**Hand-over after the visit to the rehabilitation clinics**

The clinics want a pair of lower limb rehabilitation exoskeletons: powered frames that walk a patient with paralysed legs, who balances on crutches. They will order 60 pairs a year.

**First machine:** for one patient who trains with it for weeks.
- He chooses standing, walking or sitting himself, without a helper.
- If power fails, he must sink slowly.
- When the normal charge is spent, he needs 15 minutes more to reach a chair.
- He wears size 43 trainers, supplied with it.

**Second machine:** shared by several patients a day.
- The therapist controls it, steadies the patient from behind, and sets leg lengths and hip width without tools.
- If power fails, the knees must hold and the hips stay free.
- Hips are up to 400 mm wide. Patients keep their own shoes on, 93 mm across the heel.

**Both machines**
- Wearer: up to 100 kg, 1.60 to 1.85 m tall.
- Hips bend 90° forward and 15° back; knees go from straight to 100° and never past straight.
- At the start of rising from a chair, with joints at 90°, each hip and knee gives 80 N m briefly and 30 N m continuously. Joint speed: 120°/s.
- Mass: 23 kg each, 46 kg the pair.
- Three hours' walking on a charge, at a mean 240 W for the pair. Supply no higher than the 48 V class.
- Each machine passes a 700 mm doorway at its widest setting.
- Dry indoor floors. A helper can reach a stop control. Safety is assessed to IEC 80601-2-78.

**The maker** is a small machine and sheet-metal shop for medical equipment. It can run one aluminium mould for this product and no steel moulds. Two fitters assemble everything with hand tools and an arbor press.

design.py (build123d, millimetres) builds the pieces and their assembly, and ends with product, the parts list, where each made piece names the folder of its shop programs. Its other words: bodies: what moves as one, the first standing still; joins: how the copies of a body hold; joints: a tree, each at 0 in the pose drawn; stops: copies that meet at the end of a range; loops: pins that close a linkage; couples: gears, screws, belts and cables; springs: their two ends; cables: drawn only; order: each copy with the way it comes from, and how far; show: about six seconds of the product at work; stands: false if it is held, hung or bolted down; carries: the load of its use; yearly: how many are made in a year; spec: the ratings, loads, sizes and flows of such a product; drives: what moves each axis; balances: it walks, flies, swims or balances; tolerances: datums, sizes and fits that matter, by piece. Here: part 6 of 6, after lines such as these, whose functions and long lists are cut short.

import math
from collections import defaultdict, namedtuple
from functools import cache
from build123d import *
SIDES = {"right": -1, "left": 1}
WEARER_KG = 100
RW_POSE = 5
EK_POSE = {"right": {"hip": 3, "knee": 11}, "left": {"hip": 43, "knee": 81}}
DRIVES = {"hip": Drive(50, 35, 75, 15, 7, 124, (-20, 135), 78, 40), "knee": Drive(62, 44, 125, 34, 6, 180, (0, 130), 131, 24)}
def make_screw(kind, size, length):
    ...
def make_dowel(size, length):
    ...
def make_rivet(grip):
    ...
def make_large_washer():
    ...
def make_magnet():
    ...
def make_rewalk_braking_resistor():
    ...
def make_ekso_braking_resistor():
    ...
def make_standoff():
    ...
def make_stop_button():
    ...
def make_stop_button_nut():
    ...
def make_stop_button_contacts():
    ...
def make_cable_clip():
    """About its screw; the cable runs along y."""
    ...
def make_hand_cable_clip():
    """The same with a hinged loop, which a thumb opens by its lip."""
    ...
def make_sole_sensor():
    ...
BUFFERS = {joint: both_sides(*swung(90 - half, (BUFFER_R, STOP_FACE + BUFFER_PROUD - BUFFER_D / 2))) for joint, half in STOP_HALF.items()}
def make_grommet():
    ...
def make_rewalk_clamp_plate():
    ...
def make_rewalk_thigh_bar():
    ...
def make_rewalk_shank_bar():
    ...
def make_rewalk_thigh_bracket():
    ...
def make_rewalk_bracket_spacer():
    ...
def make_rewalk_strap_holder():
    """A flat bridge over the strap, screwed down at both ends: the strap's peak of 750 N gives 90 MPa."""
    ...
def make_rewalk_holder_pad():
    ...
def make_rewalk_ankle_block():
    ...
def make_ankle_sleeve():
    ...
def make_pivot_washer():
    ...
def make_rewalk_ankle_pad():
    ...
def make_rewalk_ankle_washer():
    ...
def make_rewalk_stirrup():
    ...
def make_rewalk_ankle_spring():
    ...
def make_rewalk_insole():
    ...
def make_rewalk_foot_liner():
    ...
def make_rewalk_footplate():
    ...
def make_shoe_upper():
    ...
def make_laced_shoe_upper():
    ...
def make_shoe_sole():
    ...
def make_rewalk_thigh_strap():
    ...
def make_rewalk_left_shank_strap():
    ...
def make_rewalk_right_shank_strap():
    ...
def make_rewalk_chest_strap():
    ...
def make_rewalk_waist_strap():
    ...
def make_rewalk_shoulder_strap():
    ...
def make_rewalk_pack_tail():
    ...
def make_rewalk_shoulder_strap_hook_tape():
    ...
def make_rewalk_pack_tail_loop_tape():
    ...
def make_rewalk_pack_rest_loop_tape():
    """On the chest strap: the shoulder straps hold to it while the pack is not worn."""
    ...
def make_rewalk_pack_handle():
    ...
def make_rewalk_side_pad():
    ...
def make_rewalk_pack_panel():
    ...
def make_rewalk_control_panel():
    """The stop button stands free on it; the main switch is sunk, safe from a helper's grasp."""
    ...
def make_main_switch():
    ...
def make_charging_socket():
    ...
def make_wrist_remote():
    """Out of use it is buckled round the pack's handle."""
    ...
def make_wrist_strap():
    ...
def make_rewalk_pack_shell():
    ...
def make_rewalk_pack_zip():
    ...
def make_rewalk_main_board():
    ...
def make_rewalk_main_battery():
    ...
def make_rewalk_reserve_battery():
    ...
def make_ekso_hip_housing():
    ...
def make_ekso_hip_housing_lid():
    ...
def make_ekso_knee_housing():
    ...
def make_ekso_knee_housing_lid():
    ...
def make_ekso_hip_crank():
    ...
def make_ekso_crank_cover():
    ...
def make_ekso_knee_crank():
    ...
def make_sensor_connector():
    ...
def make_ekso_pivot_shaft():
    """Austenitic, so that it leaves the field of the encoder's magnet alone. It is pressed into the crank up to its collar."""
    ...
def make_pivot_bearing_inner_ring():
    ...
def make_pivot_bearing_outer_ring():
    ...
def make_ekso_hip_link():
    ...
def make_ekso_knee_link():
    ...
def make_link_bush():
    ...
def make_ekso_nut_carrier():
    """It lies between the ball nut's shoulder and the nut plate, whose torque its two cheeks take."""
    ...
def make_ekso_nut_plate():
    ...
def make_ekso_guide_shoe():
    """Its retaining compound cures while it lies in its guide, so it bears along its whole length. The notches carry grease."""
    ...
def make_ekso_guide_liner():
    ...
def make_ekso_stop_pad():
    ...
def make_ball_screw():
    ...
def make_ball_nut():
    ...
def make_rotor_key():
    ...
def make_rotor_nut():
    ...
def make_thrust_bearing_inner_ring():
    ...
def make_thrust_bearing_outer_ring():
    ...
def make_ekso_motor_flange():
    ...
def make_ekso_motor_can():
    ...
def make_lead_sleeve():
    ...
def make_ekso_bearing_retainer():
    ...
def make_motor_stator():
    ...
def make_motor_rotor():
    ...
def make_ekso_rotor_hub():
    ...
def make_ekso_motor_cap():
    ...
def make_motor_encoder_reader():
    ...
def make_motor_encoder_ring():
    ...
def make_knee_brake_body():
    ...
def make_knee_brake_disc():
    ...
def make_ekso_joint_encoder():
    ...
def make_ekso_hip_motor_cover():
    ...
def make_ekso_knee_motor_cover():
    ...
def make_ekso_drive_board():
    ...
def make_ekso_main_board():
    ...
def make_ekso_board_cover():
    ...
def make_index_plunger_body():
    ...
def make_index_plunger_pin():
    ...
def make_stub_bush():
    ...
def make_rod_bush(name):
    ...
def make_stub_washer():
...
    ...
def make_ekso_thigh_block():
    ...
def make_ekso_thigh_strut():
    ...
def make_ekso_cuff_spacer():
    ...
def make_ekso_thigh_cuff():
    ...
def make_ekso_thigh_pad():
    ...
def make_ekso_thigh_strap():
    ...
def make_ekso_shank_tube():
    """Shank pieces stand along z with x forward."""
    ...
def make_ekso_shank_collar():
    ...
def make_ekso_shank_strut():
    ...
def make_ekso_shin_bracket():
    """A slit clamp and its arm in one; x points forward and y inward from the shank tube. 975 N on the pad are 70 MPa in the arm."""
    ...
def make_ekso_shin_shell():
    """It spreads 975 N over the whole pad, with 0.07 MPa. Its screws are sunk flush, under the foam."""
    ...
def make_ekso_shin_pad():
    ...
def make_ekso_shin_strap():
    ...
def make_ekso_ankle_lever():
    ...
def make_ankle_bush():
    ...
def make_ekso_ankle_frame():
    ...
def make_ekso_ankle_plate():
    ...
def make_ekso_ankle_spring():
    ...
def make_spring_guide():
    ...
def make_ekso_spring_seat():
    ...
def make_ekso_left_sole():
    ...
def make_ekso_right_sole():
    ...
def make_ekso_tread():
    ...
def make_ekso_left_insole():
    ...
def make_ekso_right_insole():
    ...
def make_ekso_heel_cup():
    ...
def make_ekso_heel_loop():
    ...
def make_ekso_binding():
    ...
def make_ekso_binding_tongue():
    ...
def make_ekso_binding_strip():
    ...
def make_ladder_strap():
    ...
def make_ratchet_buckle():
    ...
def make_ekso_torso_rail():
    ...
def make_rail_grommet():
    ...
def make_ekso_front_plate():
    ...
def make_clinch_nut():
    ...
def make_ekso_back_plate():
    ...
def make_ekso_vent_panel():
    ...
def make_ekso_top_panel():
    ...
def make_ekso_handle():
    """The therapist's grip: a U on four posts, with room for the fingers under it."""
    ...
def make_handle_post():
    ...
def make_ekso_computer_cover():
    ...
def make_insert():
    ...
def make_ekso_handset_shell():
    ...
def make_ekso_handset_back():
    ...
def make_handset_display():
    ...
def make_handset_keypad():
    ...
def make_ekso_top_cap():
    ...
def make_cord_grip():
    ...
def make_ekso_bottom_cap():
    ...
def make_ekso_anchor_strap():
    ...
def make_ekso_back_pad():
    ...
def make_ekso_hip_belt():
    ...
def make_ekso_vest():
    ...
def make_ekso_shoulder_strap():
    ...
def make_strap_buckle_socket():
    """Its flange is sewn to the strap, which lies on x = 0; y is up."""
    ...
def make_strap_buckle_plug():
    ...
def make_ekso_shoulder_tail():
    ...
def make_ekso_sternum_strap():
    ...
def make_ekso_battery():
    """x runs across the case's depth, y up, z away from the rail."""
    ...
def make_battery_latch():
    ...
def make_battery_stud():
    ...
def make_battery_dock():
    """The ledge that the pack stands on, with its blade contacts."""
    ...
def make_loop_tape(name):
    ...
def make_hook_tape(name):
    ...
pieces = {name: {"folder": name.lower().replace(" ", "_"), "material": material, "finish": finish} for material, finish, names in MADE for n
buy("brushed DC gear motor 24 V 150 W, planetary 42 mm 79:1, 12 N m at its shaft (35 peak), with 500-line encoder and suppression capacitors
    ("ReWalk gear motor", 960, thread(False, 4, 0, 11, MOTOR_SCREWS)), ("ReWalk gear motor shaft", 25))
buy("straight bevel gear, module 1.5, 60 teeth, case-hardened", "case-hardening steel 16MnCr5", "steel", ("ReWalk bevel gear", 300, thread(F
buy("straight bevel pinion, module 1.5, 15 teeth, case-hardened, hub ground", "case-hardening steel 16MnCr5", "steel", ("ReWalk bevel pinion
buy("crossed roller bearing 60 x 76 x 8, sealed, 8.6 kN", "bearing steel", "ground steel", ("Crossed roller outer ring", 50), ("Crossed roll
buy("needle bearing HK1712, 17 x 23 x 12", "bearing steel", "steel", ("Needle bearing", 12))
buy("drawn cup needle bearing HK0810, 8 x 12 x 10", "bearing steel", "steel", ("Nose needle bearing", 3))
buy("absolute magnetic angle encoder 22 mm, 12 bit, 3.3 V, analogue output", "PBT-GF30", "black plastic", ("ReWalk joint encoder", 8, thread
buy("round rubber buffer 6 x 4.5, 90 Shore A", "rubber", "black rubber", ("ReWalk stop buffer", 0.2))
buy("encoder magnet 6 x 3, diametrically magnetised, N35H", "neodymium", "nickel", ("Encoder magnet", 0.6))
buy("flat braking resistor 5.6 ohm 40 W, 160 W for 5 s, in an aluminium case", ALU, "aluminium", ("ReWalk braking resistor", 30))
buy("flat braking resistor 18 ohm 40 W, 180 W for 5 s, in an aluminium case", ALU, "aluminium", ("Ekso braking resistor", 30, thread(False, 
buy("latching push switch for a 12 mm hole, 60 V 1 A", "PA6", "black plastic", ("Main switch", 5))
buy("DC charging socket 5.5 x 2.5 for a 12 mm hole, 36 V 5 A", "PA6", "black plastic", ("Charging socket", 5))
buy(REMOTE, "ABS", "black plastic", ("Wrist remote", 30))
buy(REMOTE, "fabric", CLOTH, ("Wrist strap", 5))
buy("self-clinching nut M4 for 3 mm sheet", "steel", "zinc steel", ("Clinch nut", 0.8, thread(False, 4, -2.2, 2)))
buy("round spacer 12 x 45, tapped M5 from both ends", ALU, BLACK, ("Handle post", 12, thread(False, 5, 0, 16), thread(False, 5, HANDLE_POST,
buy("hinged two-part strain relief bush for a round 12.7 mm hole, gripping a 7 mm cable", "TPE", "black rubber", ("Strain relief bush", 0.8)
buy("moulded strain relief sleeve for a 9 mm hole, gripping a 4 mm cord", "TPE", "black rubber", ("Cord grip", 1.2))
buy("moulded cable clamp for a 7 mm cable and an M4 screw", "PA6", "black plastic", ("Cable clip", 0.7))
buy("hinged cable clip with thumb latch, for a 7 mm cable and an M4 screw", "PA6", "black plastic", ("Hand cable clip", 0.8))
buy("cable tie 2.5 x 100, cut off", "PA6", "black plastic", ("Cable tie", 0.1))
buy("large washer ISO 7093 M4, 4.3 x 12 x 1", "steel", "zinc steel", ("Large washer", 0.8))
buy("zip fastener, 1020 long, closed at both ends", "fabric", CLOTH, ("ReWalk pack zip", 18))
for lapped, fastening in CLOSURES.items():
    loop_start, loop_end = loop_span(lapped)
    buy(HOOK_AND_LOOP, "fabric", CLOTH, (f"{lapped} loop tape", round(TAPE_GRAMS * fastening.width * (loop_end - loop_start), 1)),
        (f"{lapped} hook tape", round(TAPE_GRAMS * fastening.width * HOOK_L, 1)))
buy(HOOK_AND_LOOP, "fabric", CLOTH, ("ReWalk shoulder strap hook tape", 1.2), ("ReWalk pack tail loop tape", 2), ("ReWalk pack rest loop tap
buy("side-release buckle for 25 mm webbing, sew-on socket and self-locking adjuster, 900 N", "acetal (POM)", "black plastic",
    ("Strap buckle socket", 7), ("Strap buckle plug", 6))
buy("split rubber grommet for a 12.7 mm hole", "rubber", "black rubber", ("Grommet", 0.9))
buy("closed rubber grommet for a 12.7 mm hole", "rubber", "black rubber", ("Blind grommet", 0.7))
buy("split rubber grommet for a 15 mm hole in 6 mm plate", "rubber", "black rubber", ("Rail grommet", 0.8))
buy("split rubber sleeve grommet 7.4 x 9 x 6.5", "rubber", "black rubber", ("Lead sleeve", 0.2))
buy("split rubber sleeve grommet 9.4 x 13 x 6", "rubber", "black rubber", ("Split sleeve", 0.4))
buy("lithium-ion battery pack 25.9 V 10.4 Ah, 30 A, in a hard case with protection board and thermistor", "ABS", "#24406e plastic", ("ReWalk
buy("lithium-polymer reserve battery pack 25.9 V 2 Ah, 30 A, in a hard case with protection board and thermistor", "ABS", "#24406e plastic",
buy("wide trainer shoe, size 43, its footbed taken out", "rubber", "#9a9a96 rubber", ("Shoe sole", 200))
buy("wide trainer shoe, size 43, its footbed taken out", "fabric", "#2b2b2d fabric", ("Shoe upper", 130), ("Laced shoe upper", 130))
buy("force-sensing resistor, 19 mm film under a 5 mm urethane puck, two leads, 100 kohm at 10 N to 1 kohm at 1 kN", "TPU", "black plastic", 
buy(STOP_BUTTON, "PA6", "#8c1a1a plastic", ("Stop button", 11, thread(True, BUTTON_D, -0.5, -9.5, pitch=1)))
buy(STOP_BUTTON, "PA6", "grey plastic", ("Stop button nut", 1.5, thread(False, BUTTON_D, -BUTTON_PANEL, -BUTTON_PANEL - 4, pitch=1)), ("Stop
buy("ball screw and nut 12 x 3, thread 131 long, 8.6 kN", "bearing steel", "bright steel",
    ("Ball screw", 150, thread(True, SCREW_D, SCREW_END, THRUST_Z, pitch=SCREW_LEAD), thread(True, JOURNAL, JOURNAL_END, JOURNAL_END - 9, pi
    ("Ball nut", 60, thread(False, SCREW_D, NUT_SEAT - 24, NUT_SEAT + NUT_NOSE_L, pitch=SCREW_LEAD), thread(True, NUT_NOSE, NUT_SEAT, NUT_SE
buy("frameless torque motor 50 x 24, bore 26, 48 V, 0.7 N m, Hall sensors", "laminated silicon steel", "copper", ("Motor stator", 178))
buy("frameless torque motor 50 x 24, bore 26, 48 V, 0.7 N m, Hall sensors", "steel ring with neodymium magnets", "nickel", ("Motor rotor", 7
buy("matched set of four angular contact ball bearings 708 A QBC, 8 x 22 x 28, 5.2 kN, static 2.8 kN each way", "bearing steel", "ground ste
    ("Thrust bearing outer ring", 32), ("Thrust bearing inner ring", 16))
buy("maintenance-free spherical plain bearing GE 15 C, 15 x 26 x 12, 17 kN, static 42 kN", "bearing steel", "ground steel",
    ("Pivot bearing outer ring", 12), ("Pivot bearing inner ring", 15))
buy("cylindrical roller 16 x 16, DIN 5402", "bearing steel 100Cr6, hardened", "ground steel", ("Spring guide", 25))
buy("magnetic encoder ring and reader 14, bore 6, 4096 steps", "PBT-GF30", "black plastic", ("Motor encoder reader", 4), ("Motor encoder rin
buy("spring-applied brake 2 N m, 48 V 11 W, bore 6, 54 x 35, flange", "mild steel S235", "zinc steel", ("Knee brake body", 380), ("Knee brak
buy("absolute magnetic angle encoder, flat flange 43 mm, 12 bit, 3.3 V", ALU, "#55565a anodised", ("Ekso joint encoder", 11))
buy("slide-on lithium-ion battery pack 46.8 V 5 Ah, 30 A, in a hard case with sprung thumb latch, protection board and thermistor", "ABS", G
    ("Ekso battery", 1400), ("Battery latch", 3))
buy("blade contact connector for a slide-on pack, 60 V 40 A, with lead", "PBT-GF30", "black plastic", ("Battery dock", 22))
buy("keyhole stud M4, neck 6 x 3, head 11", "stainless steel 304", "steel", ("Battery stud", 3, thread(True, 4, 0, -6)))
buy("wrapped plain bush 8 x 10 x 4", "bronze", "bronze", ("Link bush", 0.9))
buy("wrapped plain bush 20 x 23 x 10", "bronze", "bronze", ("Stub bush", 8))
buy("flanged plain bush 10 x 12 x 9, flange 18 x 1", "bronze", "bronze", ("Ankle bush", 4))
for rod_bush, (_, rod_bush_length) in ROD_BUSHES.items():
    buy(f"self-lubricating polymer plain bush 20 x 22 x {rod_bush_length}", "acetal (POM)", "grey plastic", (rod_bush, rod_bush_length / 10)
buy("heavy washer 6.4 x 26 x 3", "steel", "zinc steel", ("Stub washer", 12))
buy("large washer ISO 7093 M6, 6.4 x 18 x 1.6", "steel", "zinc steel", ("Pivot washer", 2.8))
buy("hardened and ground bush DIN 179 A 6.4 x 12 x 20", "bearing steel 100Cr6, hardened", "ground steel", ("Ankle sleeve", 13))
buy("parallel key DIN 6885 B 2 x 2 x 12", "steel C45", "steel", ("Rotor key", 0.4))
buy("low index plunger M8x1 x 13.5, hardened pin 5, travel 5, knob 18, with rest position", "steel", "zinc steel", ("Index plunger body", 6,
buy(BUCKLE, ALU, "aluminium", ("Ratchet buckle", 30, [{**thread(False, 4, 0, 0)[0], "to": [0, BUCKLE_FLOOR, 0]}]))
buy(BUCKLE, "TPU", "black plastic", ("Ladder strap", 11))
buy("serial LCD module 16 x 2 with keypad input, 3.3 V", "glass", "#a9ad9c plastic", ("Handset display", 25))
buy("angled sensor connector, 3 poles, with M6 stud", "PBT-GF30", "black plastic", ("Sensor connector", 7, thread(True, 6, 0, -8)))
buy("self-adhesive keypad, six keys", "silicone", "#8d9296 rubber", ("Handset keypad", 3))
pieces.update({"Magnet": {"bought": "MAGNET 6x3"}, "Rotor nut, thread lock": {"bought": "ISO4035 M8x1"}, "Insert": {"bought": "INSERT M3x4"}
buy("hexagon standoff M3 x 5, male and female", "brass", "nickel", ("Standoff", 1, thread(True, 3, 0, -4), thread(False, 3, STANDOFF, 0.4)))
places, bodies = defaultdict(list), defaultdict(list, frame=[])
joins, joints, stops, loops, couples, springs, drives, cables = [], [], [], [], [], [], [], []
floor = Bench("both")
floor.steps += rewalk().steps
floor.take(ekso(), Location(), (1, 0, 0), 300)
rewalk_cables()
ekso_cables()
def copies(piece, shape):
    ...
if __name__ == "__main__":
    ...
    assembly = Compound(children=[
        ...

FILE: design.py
        *copies("Grommet", make_grommet()),  # Grommet
        *copies("ReWalk thigh bar", make_rewalk_thigh_bar()),  # ReWalk thigh bar
        *copies("ReWalk bracket spacer", make_rewalk_bracket_spacer()),  # ReWalk bracket spacer
        *copies("ReWalk thigh bracket", make_rewalk_thigh_bracket()),  # ReWalk thigh bracket
        *copies("ReWalk stirrup", make_rewalk_stirrup()),  # ReWalk stirrup
        *copies("ReWalk footplate", make_rewalk_footplate()),  # ReWalk footplate
        *copies("ReWalk insole", make_rewalk_insole()),  # ReWalk insole
        *copies("Sole sensor", make_sole_sensor()),  # Sole sensor
        *copies("ReWalk foot liner", make_rewalk_foot_liner()),  # ReWalk foot liner
        *copies("ReWalk ankle block", make_rewalk_ankle_block()),  # ReWalk ankle block
        *copies("Ankle sleeve", make_ankle_sleeve()),  # Ankle sleeve
        *copies("ReWalk ankle washer", make_rewalk_ankle_washer()),  # ReWalk ankle washer
        *copies("ReWalk ankle spring", make_rewalk_ankle_spring()),  # ReWalk ankle spring
        *copies("ReWalk shank bar", make_rewalk_shank_bar()),  # ReWalk shank bar
        *copies("Pivot washer", make_pivot_washer()),  # Pivot washer
        *copies("ReWalk ankle pad", make_rewalk_ankle_pad()),  # ReWalk ankle pad
        *copies("Shoe sole", make_shoe_sole()),  # Shoe sole
        *copies("Shoe upper", make_shoe_upper()),  # Shoe upper
        *copies("ReWalk clamp plate", make_rewalk_clamp_plate()),  # ReWalk clamp plate
        *copies("ReWalk right shank strap", make_rewalk_right_shank_strap()),  # ReWalk right shank strap
        *copies("ReWalk strap holder", make_rewalk_strap_holder()),  # ReWalk strap holder
        *copies("ReWalk holder pad", make_rewalk_holder_pad()),  # ReWalk holder pad
        *copies("ReWalk thigh strap", make_rewalk_thigh_strap()),  # ReWalk thigh strap
        *copies("Laced shoe upper", make_laced_shoe_upper()),  # Laced shoe upper
        *copies("ReWalk left shank strap", make_rewalk_left_shank_strap()),  # ReWalk left shank strap
        *copies("ReWalk waist strap", make_rewalk_waist_strap()),  # ReWalk waist strap
        *copies("ReWalk chest strap", make_rewalk_chest_strap()),  # ReWalk chest strap
        *copies("ReWalk side pad", make_rewalk_side_pad()),  # ReWalk side pad
        *copies("ReWalk pack rest loop tape", make_rewalk_pack_rest_loop_tape()),  # ReWalk pack rest loop tape
        *copies("ReWalk pack panel", make_rewalk_pack_panel()),  # ReWalk pack panel
        *copies("ReWalk shoulder strap", make_rewalk_shoulder_strap()),  # ReWalk shoulder strap
        *copies("ReWalk shoulder strap hook tape", make_rewalk_shoulder_strap_hook_tape()),  # ReWalk shoulder strap hook tape
        *copies("ReWalk pack handle", make_rewalk_pack_handle()),  # ReWalk pack handle
        *copies("ReWalk pack tail", make_rewalk_pack_tail()),  # ReWalk pack tail
        *copies("ReWalk pack tail loop tape", make_rewalk_pack_tail_loop_tape()),  # ReWalk pack tail loop tape
        *copies("ReWalk main battery", make_rewalk_main_battery()),  # ReWalk main battery
        *copies("ReWalk reserve battery", make_rewalk_reserve_battery()),  # ReWalk reserve battery
        *copies("ReWalk braking resistor", make_rewalk_braking_resistor()),  # ReWalk braking resistor
        *copies("Standoff", make_standoff()),  # Standoff
        *copies("ReWalk main board", make_rewalk_main_board()),  # ReWalk main board
        *copies("ReWalk pack shell", make_rewalk_pack_shell()),  # ReWalk pack shell
        *copies("ReWalk control panel", make_rewalk_control_panel()),  # ReWalk control panel
        *copies("Main switch", make_main_switch()),  # Main switch
        *copies("Charging socket", make_charging_socket()),  # Charging socket
        *copies("Stop button", make_stop_button()),  # Stop button
        *copies("Stop button nut", make_stop_button_nut()),  # Stop button nut
        *copies("Stop button contacts", make_stop_button_contacts()),  # Stop button contacts
        *copies("ReWalk pack zip", make_rewalk_pack_zip()),  # ReWalk pack zip
        *copies("Wrist strap", make_wrist_strap()),  # Wrist strap
        *copies("Wrist remote", make_wrist_remote()),  # Wrist remote
        *copies("Ekso torso rail", make_ekso_torso_rail()),  # Ekso torso rail
        *copies("Ekso width rod", make_ekso_width_rod()),  # Ekso width rod
        *copies("Rail grommet", make_rail_grommet()),  # Rail grommet
        *copies("Cable clip", make_cable_clip()),  # Cable clip
        *copies("Hand cable clip", make_hand_cable_clip()),  # Hand cable clip
        *copies("Ekso front plate", make_ekso_front_plate()),  # Ekso front plate
        *copies("Clinch nut", make_clinch_nut()),  # Clinch nut
        *copies("Ekso main board", make_ekso_main_board()),  # Ekso main board
        *copies("Ekso drive board", make_ekso_drive_board()),  # Ekso drive board
        *copies("Ekso top cap", make_ekso_top_cap()),  # Ekso top cap
        *copies("Insert", make_insert()),  # Insert
        *copies("Cord grip", make_cord_grip()),  # Cord grip
        *copies("Ekso bottom cap", make_ekso_bottom_cap()),  # Ekso bottom cap
        *copies("Ekso top panel", make_ekso_top_panel()),  # Ekso top panel
        *copies("Ekso computer cover", make_ekso_computer_cover()),  # Ekso computer cover
        *copies("Magnet", make_magnet()),  # Magnet
        *copies("Handle post", make_handle_post()),  # Handle post
        *copies("Ekso handle", make_ekso_handle()),  # Ekso handle
        *copies("Ekso vent panel", make_ekso_vent_panel()),  # Ekso vent panel
        *copies("Ekso braking resistor", make_ekso_braking_resistor()),  # Ekso braking resistor
        *copies("Ekso back plate", make_ekso_back_plate()),  # Ekso back plate
        *copies("Ekso handset shell", make_ekso_handset_shell()),  # Ekso handset shell
        *copies("Handset display", make_handset_display()),  # Handset display
        *copies("Handset keypad", make_handset_keypad()),  # Handset keypad
        *copies("Ekso handset back", make_ekso_handset_back()),  # Ekso handset back
        *copies("Ekso hip block", make_ekso_hip_block()),  # Ekso hip block
        *copies("Stub bush", make_stub_bush()),  # Stub bush
        *copies("Long rod bush", make_rod_bush("Long rod bush")),  # Long rod bush
        *copies("Short rod bush", make_rod_bush("Short rod bush")),  # Short rod bush
        *copies("Index plunger body", make_index_plunger_body()),  # Index plunger body
        *copies("Index plunger pin", make_index_plunger_pin()),  # Index plunger pin
        *copies("Ekso nut carrier", make_ekso_nut_carrier()),  # Ekso nut carrier
        *copies("Ekso nut plate", make_ekso_nut_plate()),  # Ekso nut plate
        *copies("Ball screw", make_ball_screw()),  # Ball screw
        *copies("Ball nut", make_ball_nut()),  # Ball nut
        *copies("Ekso hip crank", make_ekso_hip_crank()),  # Ekso hip crank
        *copies("Ekso pivot shaft", make_ekso_pivot_shaft()),  # Ekso pivot shaft
        *copies("Ekso hip link", make_ekso_hip_link()),  # Ekso hip link
        *copies("Link bush", make_link_bush()),  # Link bush
        *copies("Ekso guide shoe", make_ekso_guide_shoe()),  # Ekso guide shoe
        *copies("Ekso hip housing", make_ekso_hip_housing()),  # Ekso hip housing
        *copies("Pivot bearing outer ring", make_pivot_bearing_outer_ring()),  # Pivot bearing outer ring
        *copies("Pivot bearing inner ring", make_pivot_bearing_inner_ring()),  # Pivot bearing inner ring
        *copies("Ekso stop pad", make_ekso_stop_pad()),  # Ekso stop pad
        *copies("Ekso guide liner", make_ekso_guide_liner()),  # Ekso guide liner
        *copies("Ekso hip housing lid", make_ekso_hip_housing_lid()),  # Ekso hip housing lid
        *copies("Ekso motor flange", make_ekso_motor_flange()),  # Ekso motor flange
        *copies("Thrust bearing outer ring", make_thrust_bearing_outer_ring()),  # Thrust bearing outer ring
        *copies("Thrust bearing inner ring", make_thrust_bearing_inner_ring()),  # Thrust bearing inner ring
        *copies("Ekso bearing retainer", make_ekso_bearing_retainer()),  # Ekso bearing retainer
        *copies("Rotor key", make_rotor_key()),  # Rotor key
        *copies("Ekso rotor hub", make_ekso_rotor_hub()),  # Ekso rotor hub
        *copies("Motor rotor", make_motor_rotor()),  # Motor rotor
        *copies("Rotor nut, thread lock", make_rotor_nut()),  # Rotor nut, thread lock
        *copies("Motor encoder ring", make_motor_encoder_ring()),  # Motor encoder ring
        *copies("Ekso motor cap", make_ekso_motor_cap()),  # Ekso motor cap
        *copies("Motor encoder reader", make_motor_encoder_reader()),  # Motor encoder reader
        *copies("Ekso motor can", make_ekso_motor_can()),  # Ekso motor can
        *copies("Motor stator", make_motor_stator()),  # Motor stator
        *copies("Ekso hip motor cover", make_ekso_hip_motor_cover()),  # Ekso hip motor cover
        *copies("Ekso joint encoder", make_ekso_joint_encoder()),  # Ekso joint encoder
        *copies("Ekso hip arm", make_ekso_hip_arm()),  # Ekso hip arm
        *copies("Ekso thigh block", make_ekso_thigh_block()),  # Ekso thigh block
        *copies("Stub washer", make_stub_washer()),  # Stub washer
        *copies("Ekso thigh strut", make_ekso_thigh_strut()),  # Ekso thigh strut
        *copies("Ekso cuff spacer", make_ekso_cuff_spacer()),  # Ekso cuff spacer
        *copies("Ekso thigh cuff", make_ekso_thigh_cuff()),  # Ekso thigh cuff
        *copies("Ekso thigh strap", make_ekso_thigh_strap()),  # Ekso thigh strap
        *copies("Large washer", make_large_washer()),  # Large washer
        *copies("Ekso thigh pad", make_ekso_thigh_pad()),  # Ekso thigh pad
        *copies("Ekso knee crank", make_ekso_knee_crank()),  # Ekso knee crank
        *copies("Ekso crank cover", make_ekso_crank_cover()),  # Ekso crank cover
        *copies("Ekso knee link", make_ekso_knee_link()),  # Ekso knee link
        *copies("Ekso knee housing", make_ekso_knee_housing()),  # Ekso knee housing
        *copies("Ekso knee housing lid", make_ekso_knee_housing_lid()),  # Ekso knee housing lid
        *copies("Knee brake body", make_knee_brake_body()),  # Knee brake body
        *copies("Knee brake disc", make_knee_brake_disc()),  # Knee brake disc
        *copies("Ekso knee motor cover", make_ekso_knee_motor_cover()),  # Ekso knee motor cover
        *copies("Ekso board cover", make_ekso_board_cover()),  # Ekso board cover
        *copies("Lead sleeve", make_lead_sleeve()),  # Lead sleeve
        *copies("Ekso shank tube", make_ekso_shank_tube()),  # Ekso shank tube
        *copies("Sensor connector", make_sensor_connector()),  # Sensor connector
        *copies("Ekso shin bracket", make_ekso_shin_bracket()),  # Ekso shin bracket
        *copies("Ekso shin shell", make_ekso_shin_shell()),  # Ekso shin shell
        *copies("Ekso shin pad", make_ekso_shin_pad()),  # Ekso shin pad
        *copies("Ekso shin strap", make_ekso_shin_strap()),  # Ekso shin strap
        *copies("Ekso shank collar", make_ekso_shank_collar()),  # Ekso shank collar
        *copies("Ekso ankle lever", make_ekso_ankle_lever()),  # Ekso ankle lever
        *copies("Ankle bush", make_ankle_bush()),  # Ankle bush
        *copies("Spring guide", make_spring_guide()),  # Spring guide
        *copies("Ekso ankle frame", make_ekso_ankle_frame()),  # Ekso ankle frame
        *copies("Ekso ankle plate", make_ekso_ankle_plate()),  # Ekso ankle plate
        *copies("Ekso spring seat", make_ekso_spring_seat()),  # Ekso spring seat
        *copies("Ekso ankle spring", make_ekso_ankle_spring()),  # Ekso ankle spring
        *copies("Ekso right sole", make_ekso_right_sole()),  # Ekso right sole
        *copies("Ekso right insole", make_ekso_right_insole()),  # Ekso right insole
        *copies("Ekso heel cup", make_ekso_heel_cup()),  # Ekso heel cup
        *copies("Ekso heel loop", make_ekso_heel_loop()),  # Ekso heel loop
        *copies("Ratchet buckle", make_ratchet_buckle()),  # Ratchet buckle
        *copies("Ladder strap", make_ladder_strap()),  # Ladder strap
        *copies("Ekso binding", make_ekso_binding()),  # Ekso binding
        *copies("Ekso binding tongue", make_ekso_binding_tongue()),  # Ekso binding tongue
        *copies("Ekso binding strip", make_ekso_binding_strip()),  # Ekso binding strip
        *copies("Ekso tread", make_ekso_tread()),  # Ekso tread
        *copies("Ekso shank strut", make_ekso_shank_strut()),  # Ekso shank strut
        *copies("Ekso abduction lever", make_ekso_abduction_lever()),  # Ekso abduction lever
        *copies("Ekso right hip cover", make_ekso_right_hip_cover()),  # Ekso right hip cover
        *copies("Battery dock", make_battery_dock()),  # Battery dock
        *copies("Battery stud", make_battery_stud()),  # Battery stud
        *copies("Ekso battery", make_ekso_battery()),  # Ekso battery
        *copies("Battery latch", make_battery_latch()),  # Battery latch
        *copies("Ekso left sole", make_ekso_left_sole()),  # Ekso left sole
        *copies("Ekso left insole", make_ekso_left_insole()),  # Ekso left insole
        *copies("Ekso left hip cover", make_ekso_left_hip_cover()),  # Ekso left hip cover
        *copies("Ekso back pad", make_ekso_back_pad()),  # Ekso back pad
        *copies("Ekso anchor strap", make_ekso_anchor_strap()),  # Ekso anchor strap
        *copies("Ekso vest", make_ekso_vest()),  # Ekso vest
        *copies("Ekso hip belt", make_ekso_hip_belt()),  # Ekso hip belt
        *copies("Ekso shoulder strap", make_ekso_shoulder_strap()),  # Ekso shoulder strap
        *copies("Strap buckle socket", make_strap_buckle_socket()),  # Strap buckle socket
        *copies("Strap buckle plug", make_strap_buckle_plug()),  # Strap buckle plug
        *copies("Ekso shoulder tail", make_ekso_shoulder_tail()),  # Ekso shoulder tail
        *copies("Ekso sternum strap", make_ekso_sternum_strap()),  # Ekso sternum strap
        *copies("ReWalk right shank strap loop tape", make_loop_tape("ReWalk right shank strap")),  # ReWalk right shank strap loop tape
        *copies("ReWalk right shank strap hook tape", make_hook_tape("ReWalk right shank strap")),  # ReWalk right shank strap hook tape
        *copies("ReWalk thigh strap loop tape", make_loop_tape("ReWalk thigh strap")),  # ReWalk thigh strap loop tape
        *copies("ReWalk thigh strap hook tape", make_hook_tape("ReWalk thigh strap")),  # ReWalk thigh strap hook tape
        *copies("ReWalk left shank strap loop tape", make_loop_tape("ReWalk left shank strap")),  # ReWalk left shank strap loop tape
        *copies("ReWalk left shank strap hook tape", make_hook_tape("ReWalk left shank strap")),  # ReWalk left shank strap hook tape
        *copies("ReWalk waist strap loop tape", make_loop_tape("ReWalk waist strap")),  # ReWalk waist strap loop tape
        *copies("ReWalk waist strap hook tape", make_hook_tape("ReWalk waist strap")),  # ReWalk waist strap hook tape
        *copies("ReWalk chest strap loop tape", make_loop_tape("ReWalk chest strap")),  # ReWalk chest strap loop tape
        *copies("ReWalk chest strap hook tape", make_hook_tape("ReWalk chest strap")),  # ReWalk chest strap hook tape
        *copies("Ekso thigh strap loop tape", make_loop_tape("Ekso thigh strap")),  # Ekso thigh strap loop tape
        *copies("Ekso thigh strap hook tape", make_hook_tape("Ekso thigh strap")),  # Ekso thigh strap hook tape
        *copies("Ekso shin strap loop tape", make_loop_tape("Ekso shin strap")),  # Ekso shin strap loop tape
        *copies("Ekso shin strap hook tape", make_hook_tape("Ekso shin strap")),  # Ekso shin strap hook tape
        *copies("Ekso vest loop tape", make_loop_tape("Ekso vest")),  # Ekso vest loop tape
        *copies("Ekso vest hook tape", make_hook_tape("Ekso vest")),  # Ekso vest hook tape
        *copies("Ekso hip belt loop tape", make_loop_tape("Ekso hip belt")),  # Ekso hip belt loop tape
        *copies("Ekso hip belt hook tape", make_hook_tape("Ekso hip belt")),  # Ekso hip belt hook tape
        *copies("Button screw M3x10, locking patch", make_screw("Button", 3, 10)),  # Button screw M3x10, locking patch
        *copies("Button screw M3x6, locking patch", make_screw("Button", 3, 6)),  # Button screw M3x6, locking patch
        *copies("Button screw M3x8, locking patch", make_screw("Button", 3, 8)),  # Button screw M3x8, locking patch
        *copies("Button screw M4x10, locking patch", make_screw("Button", 4, 10)),  # Button screw M4x10, locking patch
        *copies("Button screw M4x12, locking patch", make_screw("Button", 4, 12)),  # Button screw M4x12, locking patch
        *copies("Button screw M4x14, locking patch", make_screw("Button", 4, 14)),  # Button screw M4x14, locking patch
        *copies("Button screw M4x22, locking patch", make_screw("Button", 4, 22)),  # Button screw M4x22, locking patch
        *copies("Button screw M4x8, locking patch", make_screw("Button", 4, 8)),  # Button screw M4x8, locking patch
        *copies("Button screw M5x16, locking patch", make_screw("Button", 5, 16)),  # Button screw M5x16, locking patch
        *copies("Button screw M6x12, locking patch", make_screw("Button", 6, 12)),  # Button screw M6x12, locking patch
        *copies("Button screw M6x16, locking patch", make_screw("Button", 6, 16)),  # Button screw M6x16, locking patch
        *copies("Button screw M6x25, locking patch", make_screw("Button", 6, 25)),  # Button screw M6x25, locking patch
        *copies("Cap screw M3x25, locking patch", make_screw("Cap", 3, 25)),  # Cap screw M3x25, locking patch
        *copies("Cap screw M3x40, locking patch", make_screw("Cap", 3, 40)),  # Cap screw M3x40, locking patch
        *copies("Cap screw M3x5, locking patch", make_screw("Cap", 3, 5)),  # Cap screw M3x5, locking patch
        *copies("Cap screw M3x8, locking patch", make_screw("Cap", 3, 8)),  # Cap screw M3x8, locking patch
        *copies("Cap screw M4x25, locking patch", make_screw("Cap", 4, 25)),  # Cap screw M4x25, locking patch
        *copies("Cap screw M4x55, locking patch", make_screw("Cap", 4, 55)),  # Cap screw M4x55, locking patch
        *copies("Cap screw M5x16, locking patch", make_screw("Cap", 5, 16)),  # Cap screw M5x16, locking patch
        *copies("Cap screw M6x35, locking patch", make_screw("Cap", 6, 35)),  # Cap screw M6x35, locking patch
        *copies("Countersunk screw M3x10, locking patch", make_screw("Countersunk", 3, 10)),  # Countersunk screw M3x10, locking patch
        *copies("Countersunk screw M4x10, locking patch", make_screw("Countersunk", 4, 10)),  # Countersunk screw M4x10, locking patch
        *copies("Countersunk screw M4x12, locking patch", make_screw("Countersunk", 4, 12)),  # Countersunk screw M4x12, locking patch
        *copies("Countersunk screw M4x16, locking patch", make_screw("Countersunk", 4, 16)),  # Countersunk screw M4x16, locking patch
        *copies("Countersunk screw M5x10, locking patch", make_screw("Countersunk", 5, 10)),  # Countersunk screw M5x10, locking patch
        *copies("Countersunk screw M5x16, locking patch", make_screw("Countersunk", 5, 16)),  # Countersunk screw M5x16, locking patch
        *copies("Countersunk screw M5x20, locking patch", make_screw("Countersunk", 5, 20)),  # Countersunk screw M5x20, locking patch
        *copies("Countersunk screw M5x25, locking patch", make_screw("Countersunk", 5, 25)),  # Countersunk screw M5x25, locking patch
        *copies("Countersunk screw M5x40, locking patch", make_screw("Countersunk", 5, 40)),  # Countersunk screw M5x40, locking patch
        *copies("Countersunk screw M6x22, locking patch", make_screw("Countersunk", 6, 22)),  # Countersunk screw M6x22, locking patch
        *copies("Dowel pin 10x35", make_dowel(10, 35)),  # Dowel pin 10x35
        *copies("Dowel pin 4x16", make_dowel(4, 16)),  # Dowel pin 4x16
        *copies("Dowel pin 4x8", make_dowel(4, 8)),  # Dowel pin 4x8
        *copies("Dowel pin 5x12", make_dowel(5, 12)),  # Dowel pin 5x12
        *copies("Dowel pin 5x28", make_dowel(5, 28)),  # Dowel pin 5x28
        *copies("Dowel pin 5x8", make_dowel(5, 8)),  # Dowel pin 5x8
        *copies("Dowel pin 6x20", make_dowel(6, 20)),  # Dowel pin 6x20
        *copies("Dowel pin 8x32", make_dowel(8, 32)),  # Dowel pin 8x32
        *copies("Rivet 4x6", make_rivet(6)),  # Rivet 4x6
        *copies("Rivet 4x7", make_rivet(7)),  # Rivet 4x7
        *copies("Rivet 4x9", make_rivet(9)),  # Rivet 4x9
        *copies("Set screw M3x6, locking patch", make_screw("Set", 3, 6)),  # Set screw M3x6, locking patch
        *copies("Set screw M6x10, locking patch", make_screw("Set", 6, 10)),  # Set screw M6x10, locking patch
    ])


def in_tree_order(body="frame"):
    return [found for one in joints if one["on"] == body for found in (one, *in_tree_order(one["moves"]))]


def stride(right_hip, right_knee, left_hip, left_knee):
    angles = {("right", "hip"): right_hip, ("right", "knee"): right_knee, ("left", "hip"): left_hip, ("left", "knee"): left_knee}
    move = {f"ReWalk {word} {part}": angle - RW_POSE for (word, part), angle in angles.items()}
    move.update({f"Ekso {word} {part}": angle - EK_POSE[word][part] for (word, part), angle in angles.items()})
    move.update({f"Ekso {word} {part}": 0 for word in SIDES for part in ("hip width", "abduction", "thigh rotation", "thigh length")})  # locked
    return {"move": move, "seconds": 1}

product = {
    "name": "ReWalk and Ekso lower limb rehabilitation exoskeletons",
    "yearly": 60,
    "pieces": pieces,
    "bodies": bodies,
    "joins": joins,
    "joints": in_tree_order(),
    "stops": stops,
    "loops": loops,
    "couples": couples,
    "springs": springs,
    "drives": drives,
    # Both: each battery reaches the main board's rail through a 30 A fuse and an ideal diode, so none charges another. A relay and a soft-starting
    #   MOSFET switch in series feed the drives; the stop button opens both, the MOSFET first. A chopper burns what the motors give back in the
    #   braking resistor (4 mm lead), from 2 V over a full battery; the controller reads the rail up to 39 V (ReWalk) and 69 V (Ekso).
    #   Each drive board has a 7 mm cable (2 x 1.5 mm2 on an XT30 plug, 15 A, 30 A peak; CAN on a JST plug).
    # ReWalk: 25.9 V, 30 A from the main battery; under 22 V the reserve is switched in. Main switch, stop button and charging socket have 3 mm leads,
    #   and the wrist remote talks to the main board's radio. Each leg's cable runs from the hip's drive board on to the knee's. On each an H-bridge
    #   drives the motor (6 A, 15 A peak; 4 mm lead), and 3.3 V, 0.5 A feeds motor encoder, joint encoder and, at the knee, the sole sensors.
    #   Without power a relay's resting contact shorts the motor: a joint under 90 N m then yields at 18 degrees a second, and the wearer sinks slowly.
    # Ekso: 46.8 V, 30 A from each battery through its dock (5 mm lead) to the main board in the torso; 3.3 V, 0.5 A for the handset's cord.
    #   The main switch (3 mm lead) feeds the controller's converter and the stop loop: with it off, controller, handset and drives are dead.
    #   On each drive board a three-phase bridge drives the motor (5 A, 14 A peak; 5 mm lead, MR30 plug), a transistor frees the knee's brake (0.23 A;
    #   2.5 mm lead), 12 V, 0.5 A feeds the gate drivers, and 3.3 V the Hall sensors, both encoders (2 mm leads) and the sole sensors (3 mm lead).
    "cables": cables,
    "order": floor.steps,
    "tolerances": {"together": [[f"Ekso {kind} housing", f"Ekso {kind} housing lid"] for kind in DRIVES]},
    "balances": True,
    "stands": False,  # each is worn, and held upright by its wearer
    "show": [stride(2, 5, 28, 10), stride(-8, 45, 5, 6), stride(45, 75, 5, 6), stride(28, 10, 5, 6), stride(5, 6, -8, 45), stride(5, 6, 80, 90)],
    "carries": [{"on": [f"{sole}-1"], "newtons": 9.81 * WEARER_KG} for sole in ("ReWalk footplate", "Ekso right sole")],  # the wearer stands on one foot
    "spec": {"grams": 46000, "volts": 48, "watts": 240, "run_hours": 3},  # 23 kg each; the mean power of both in walking
}
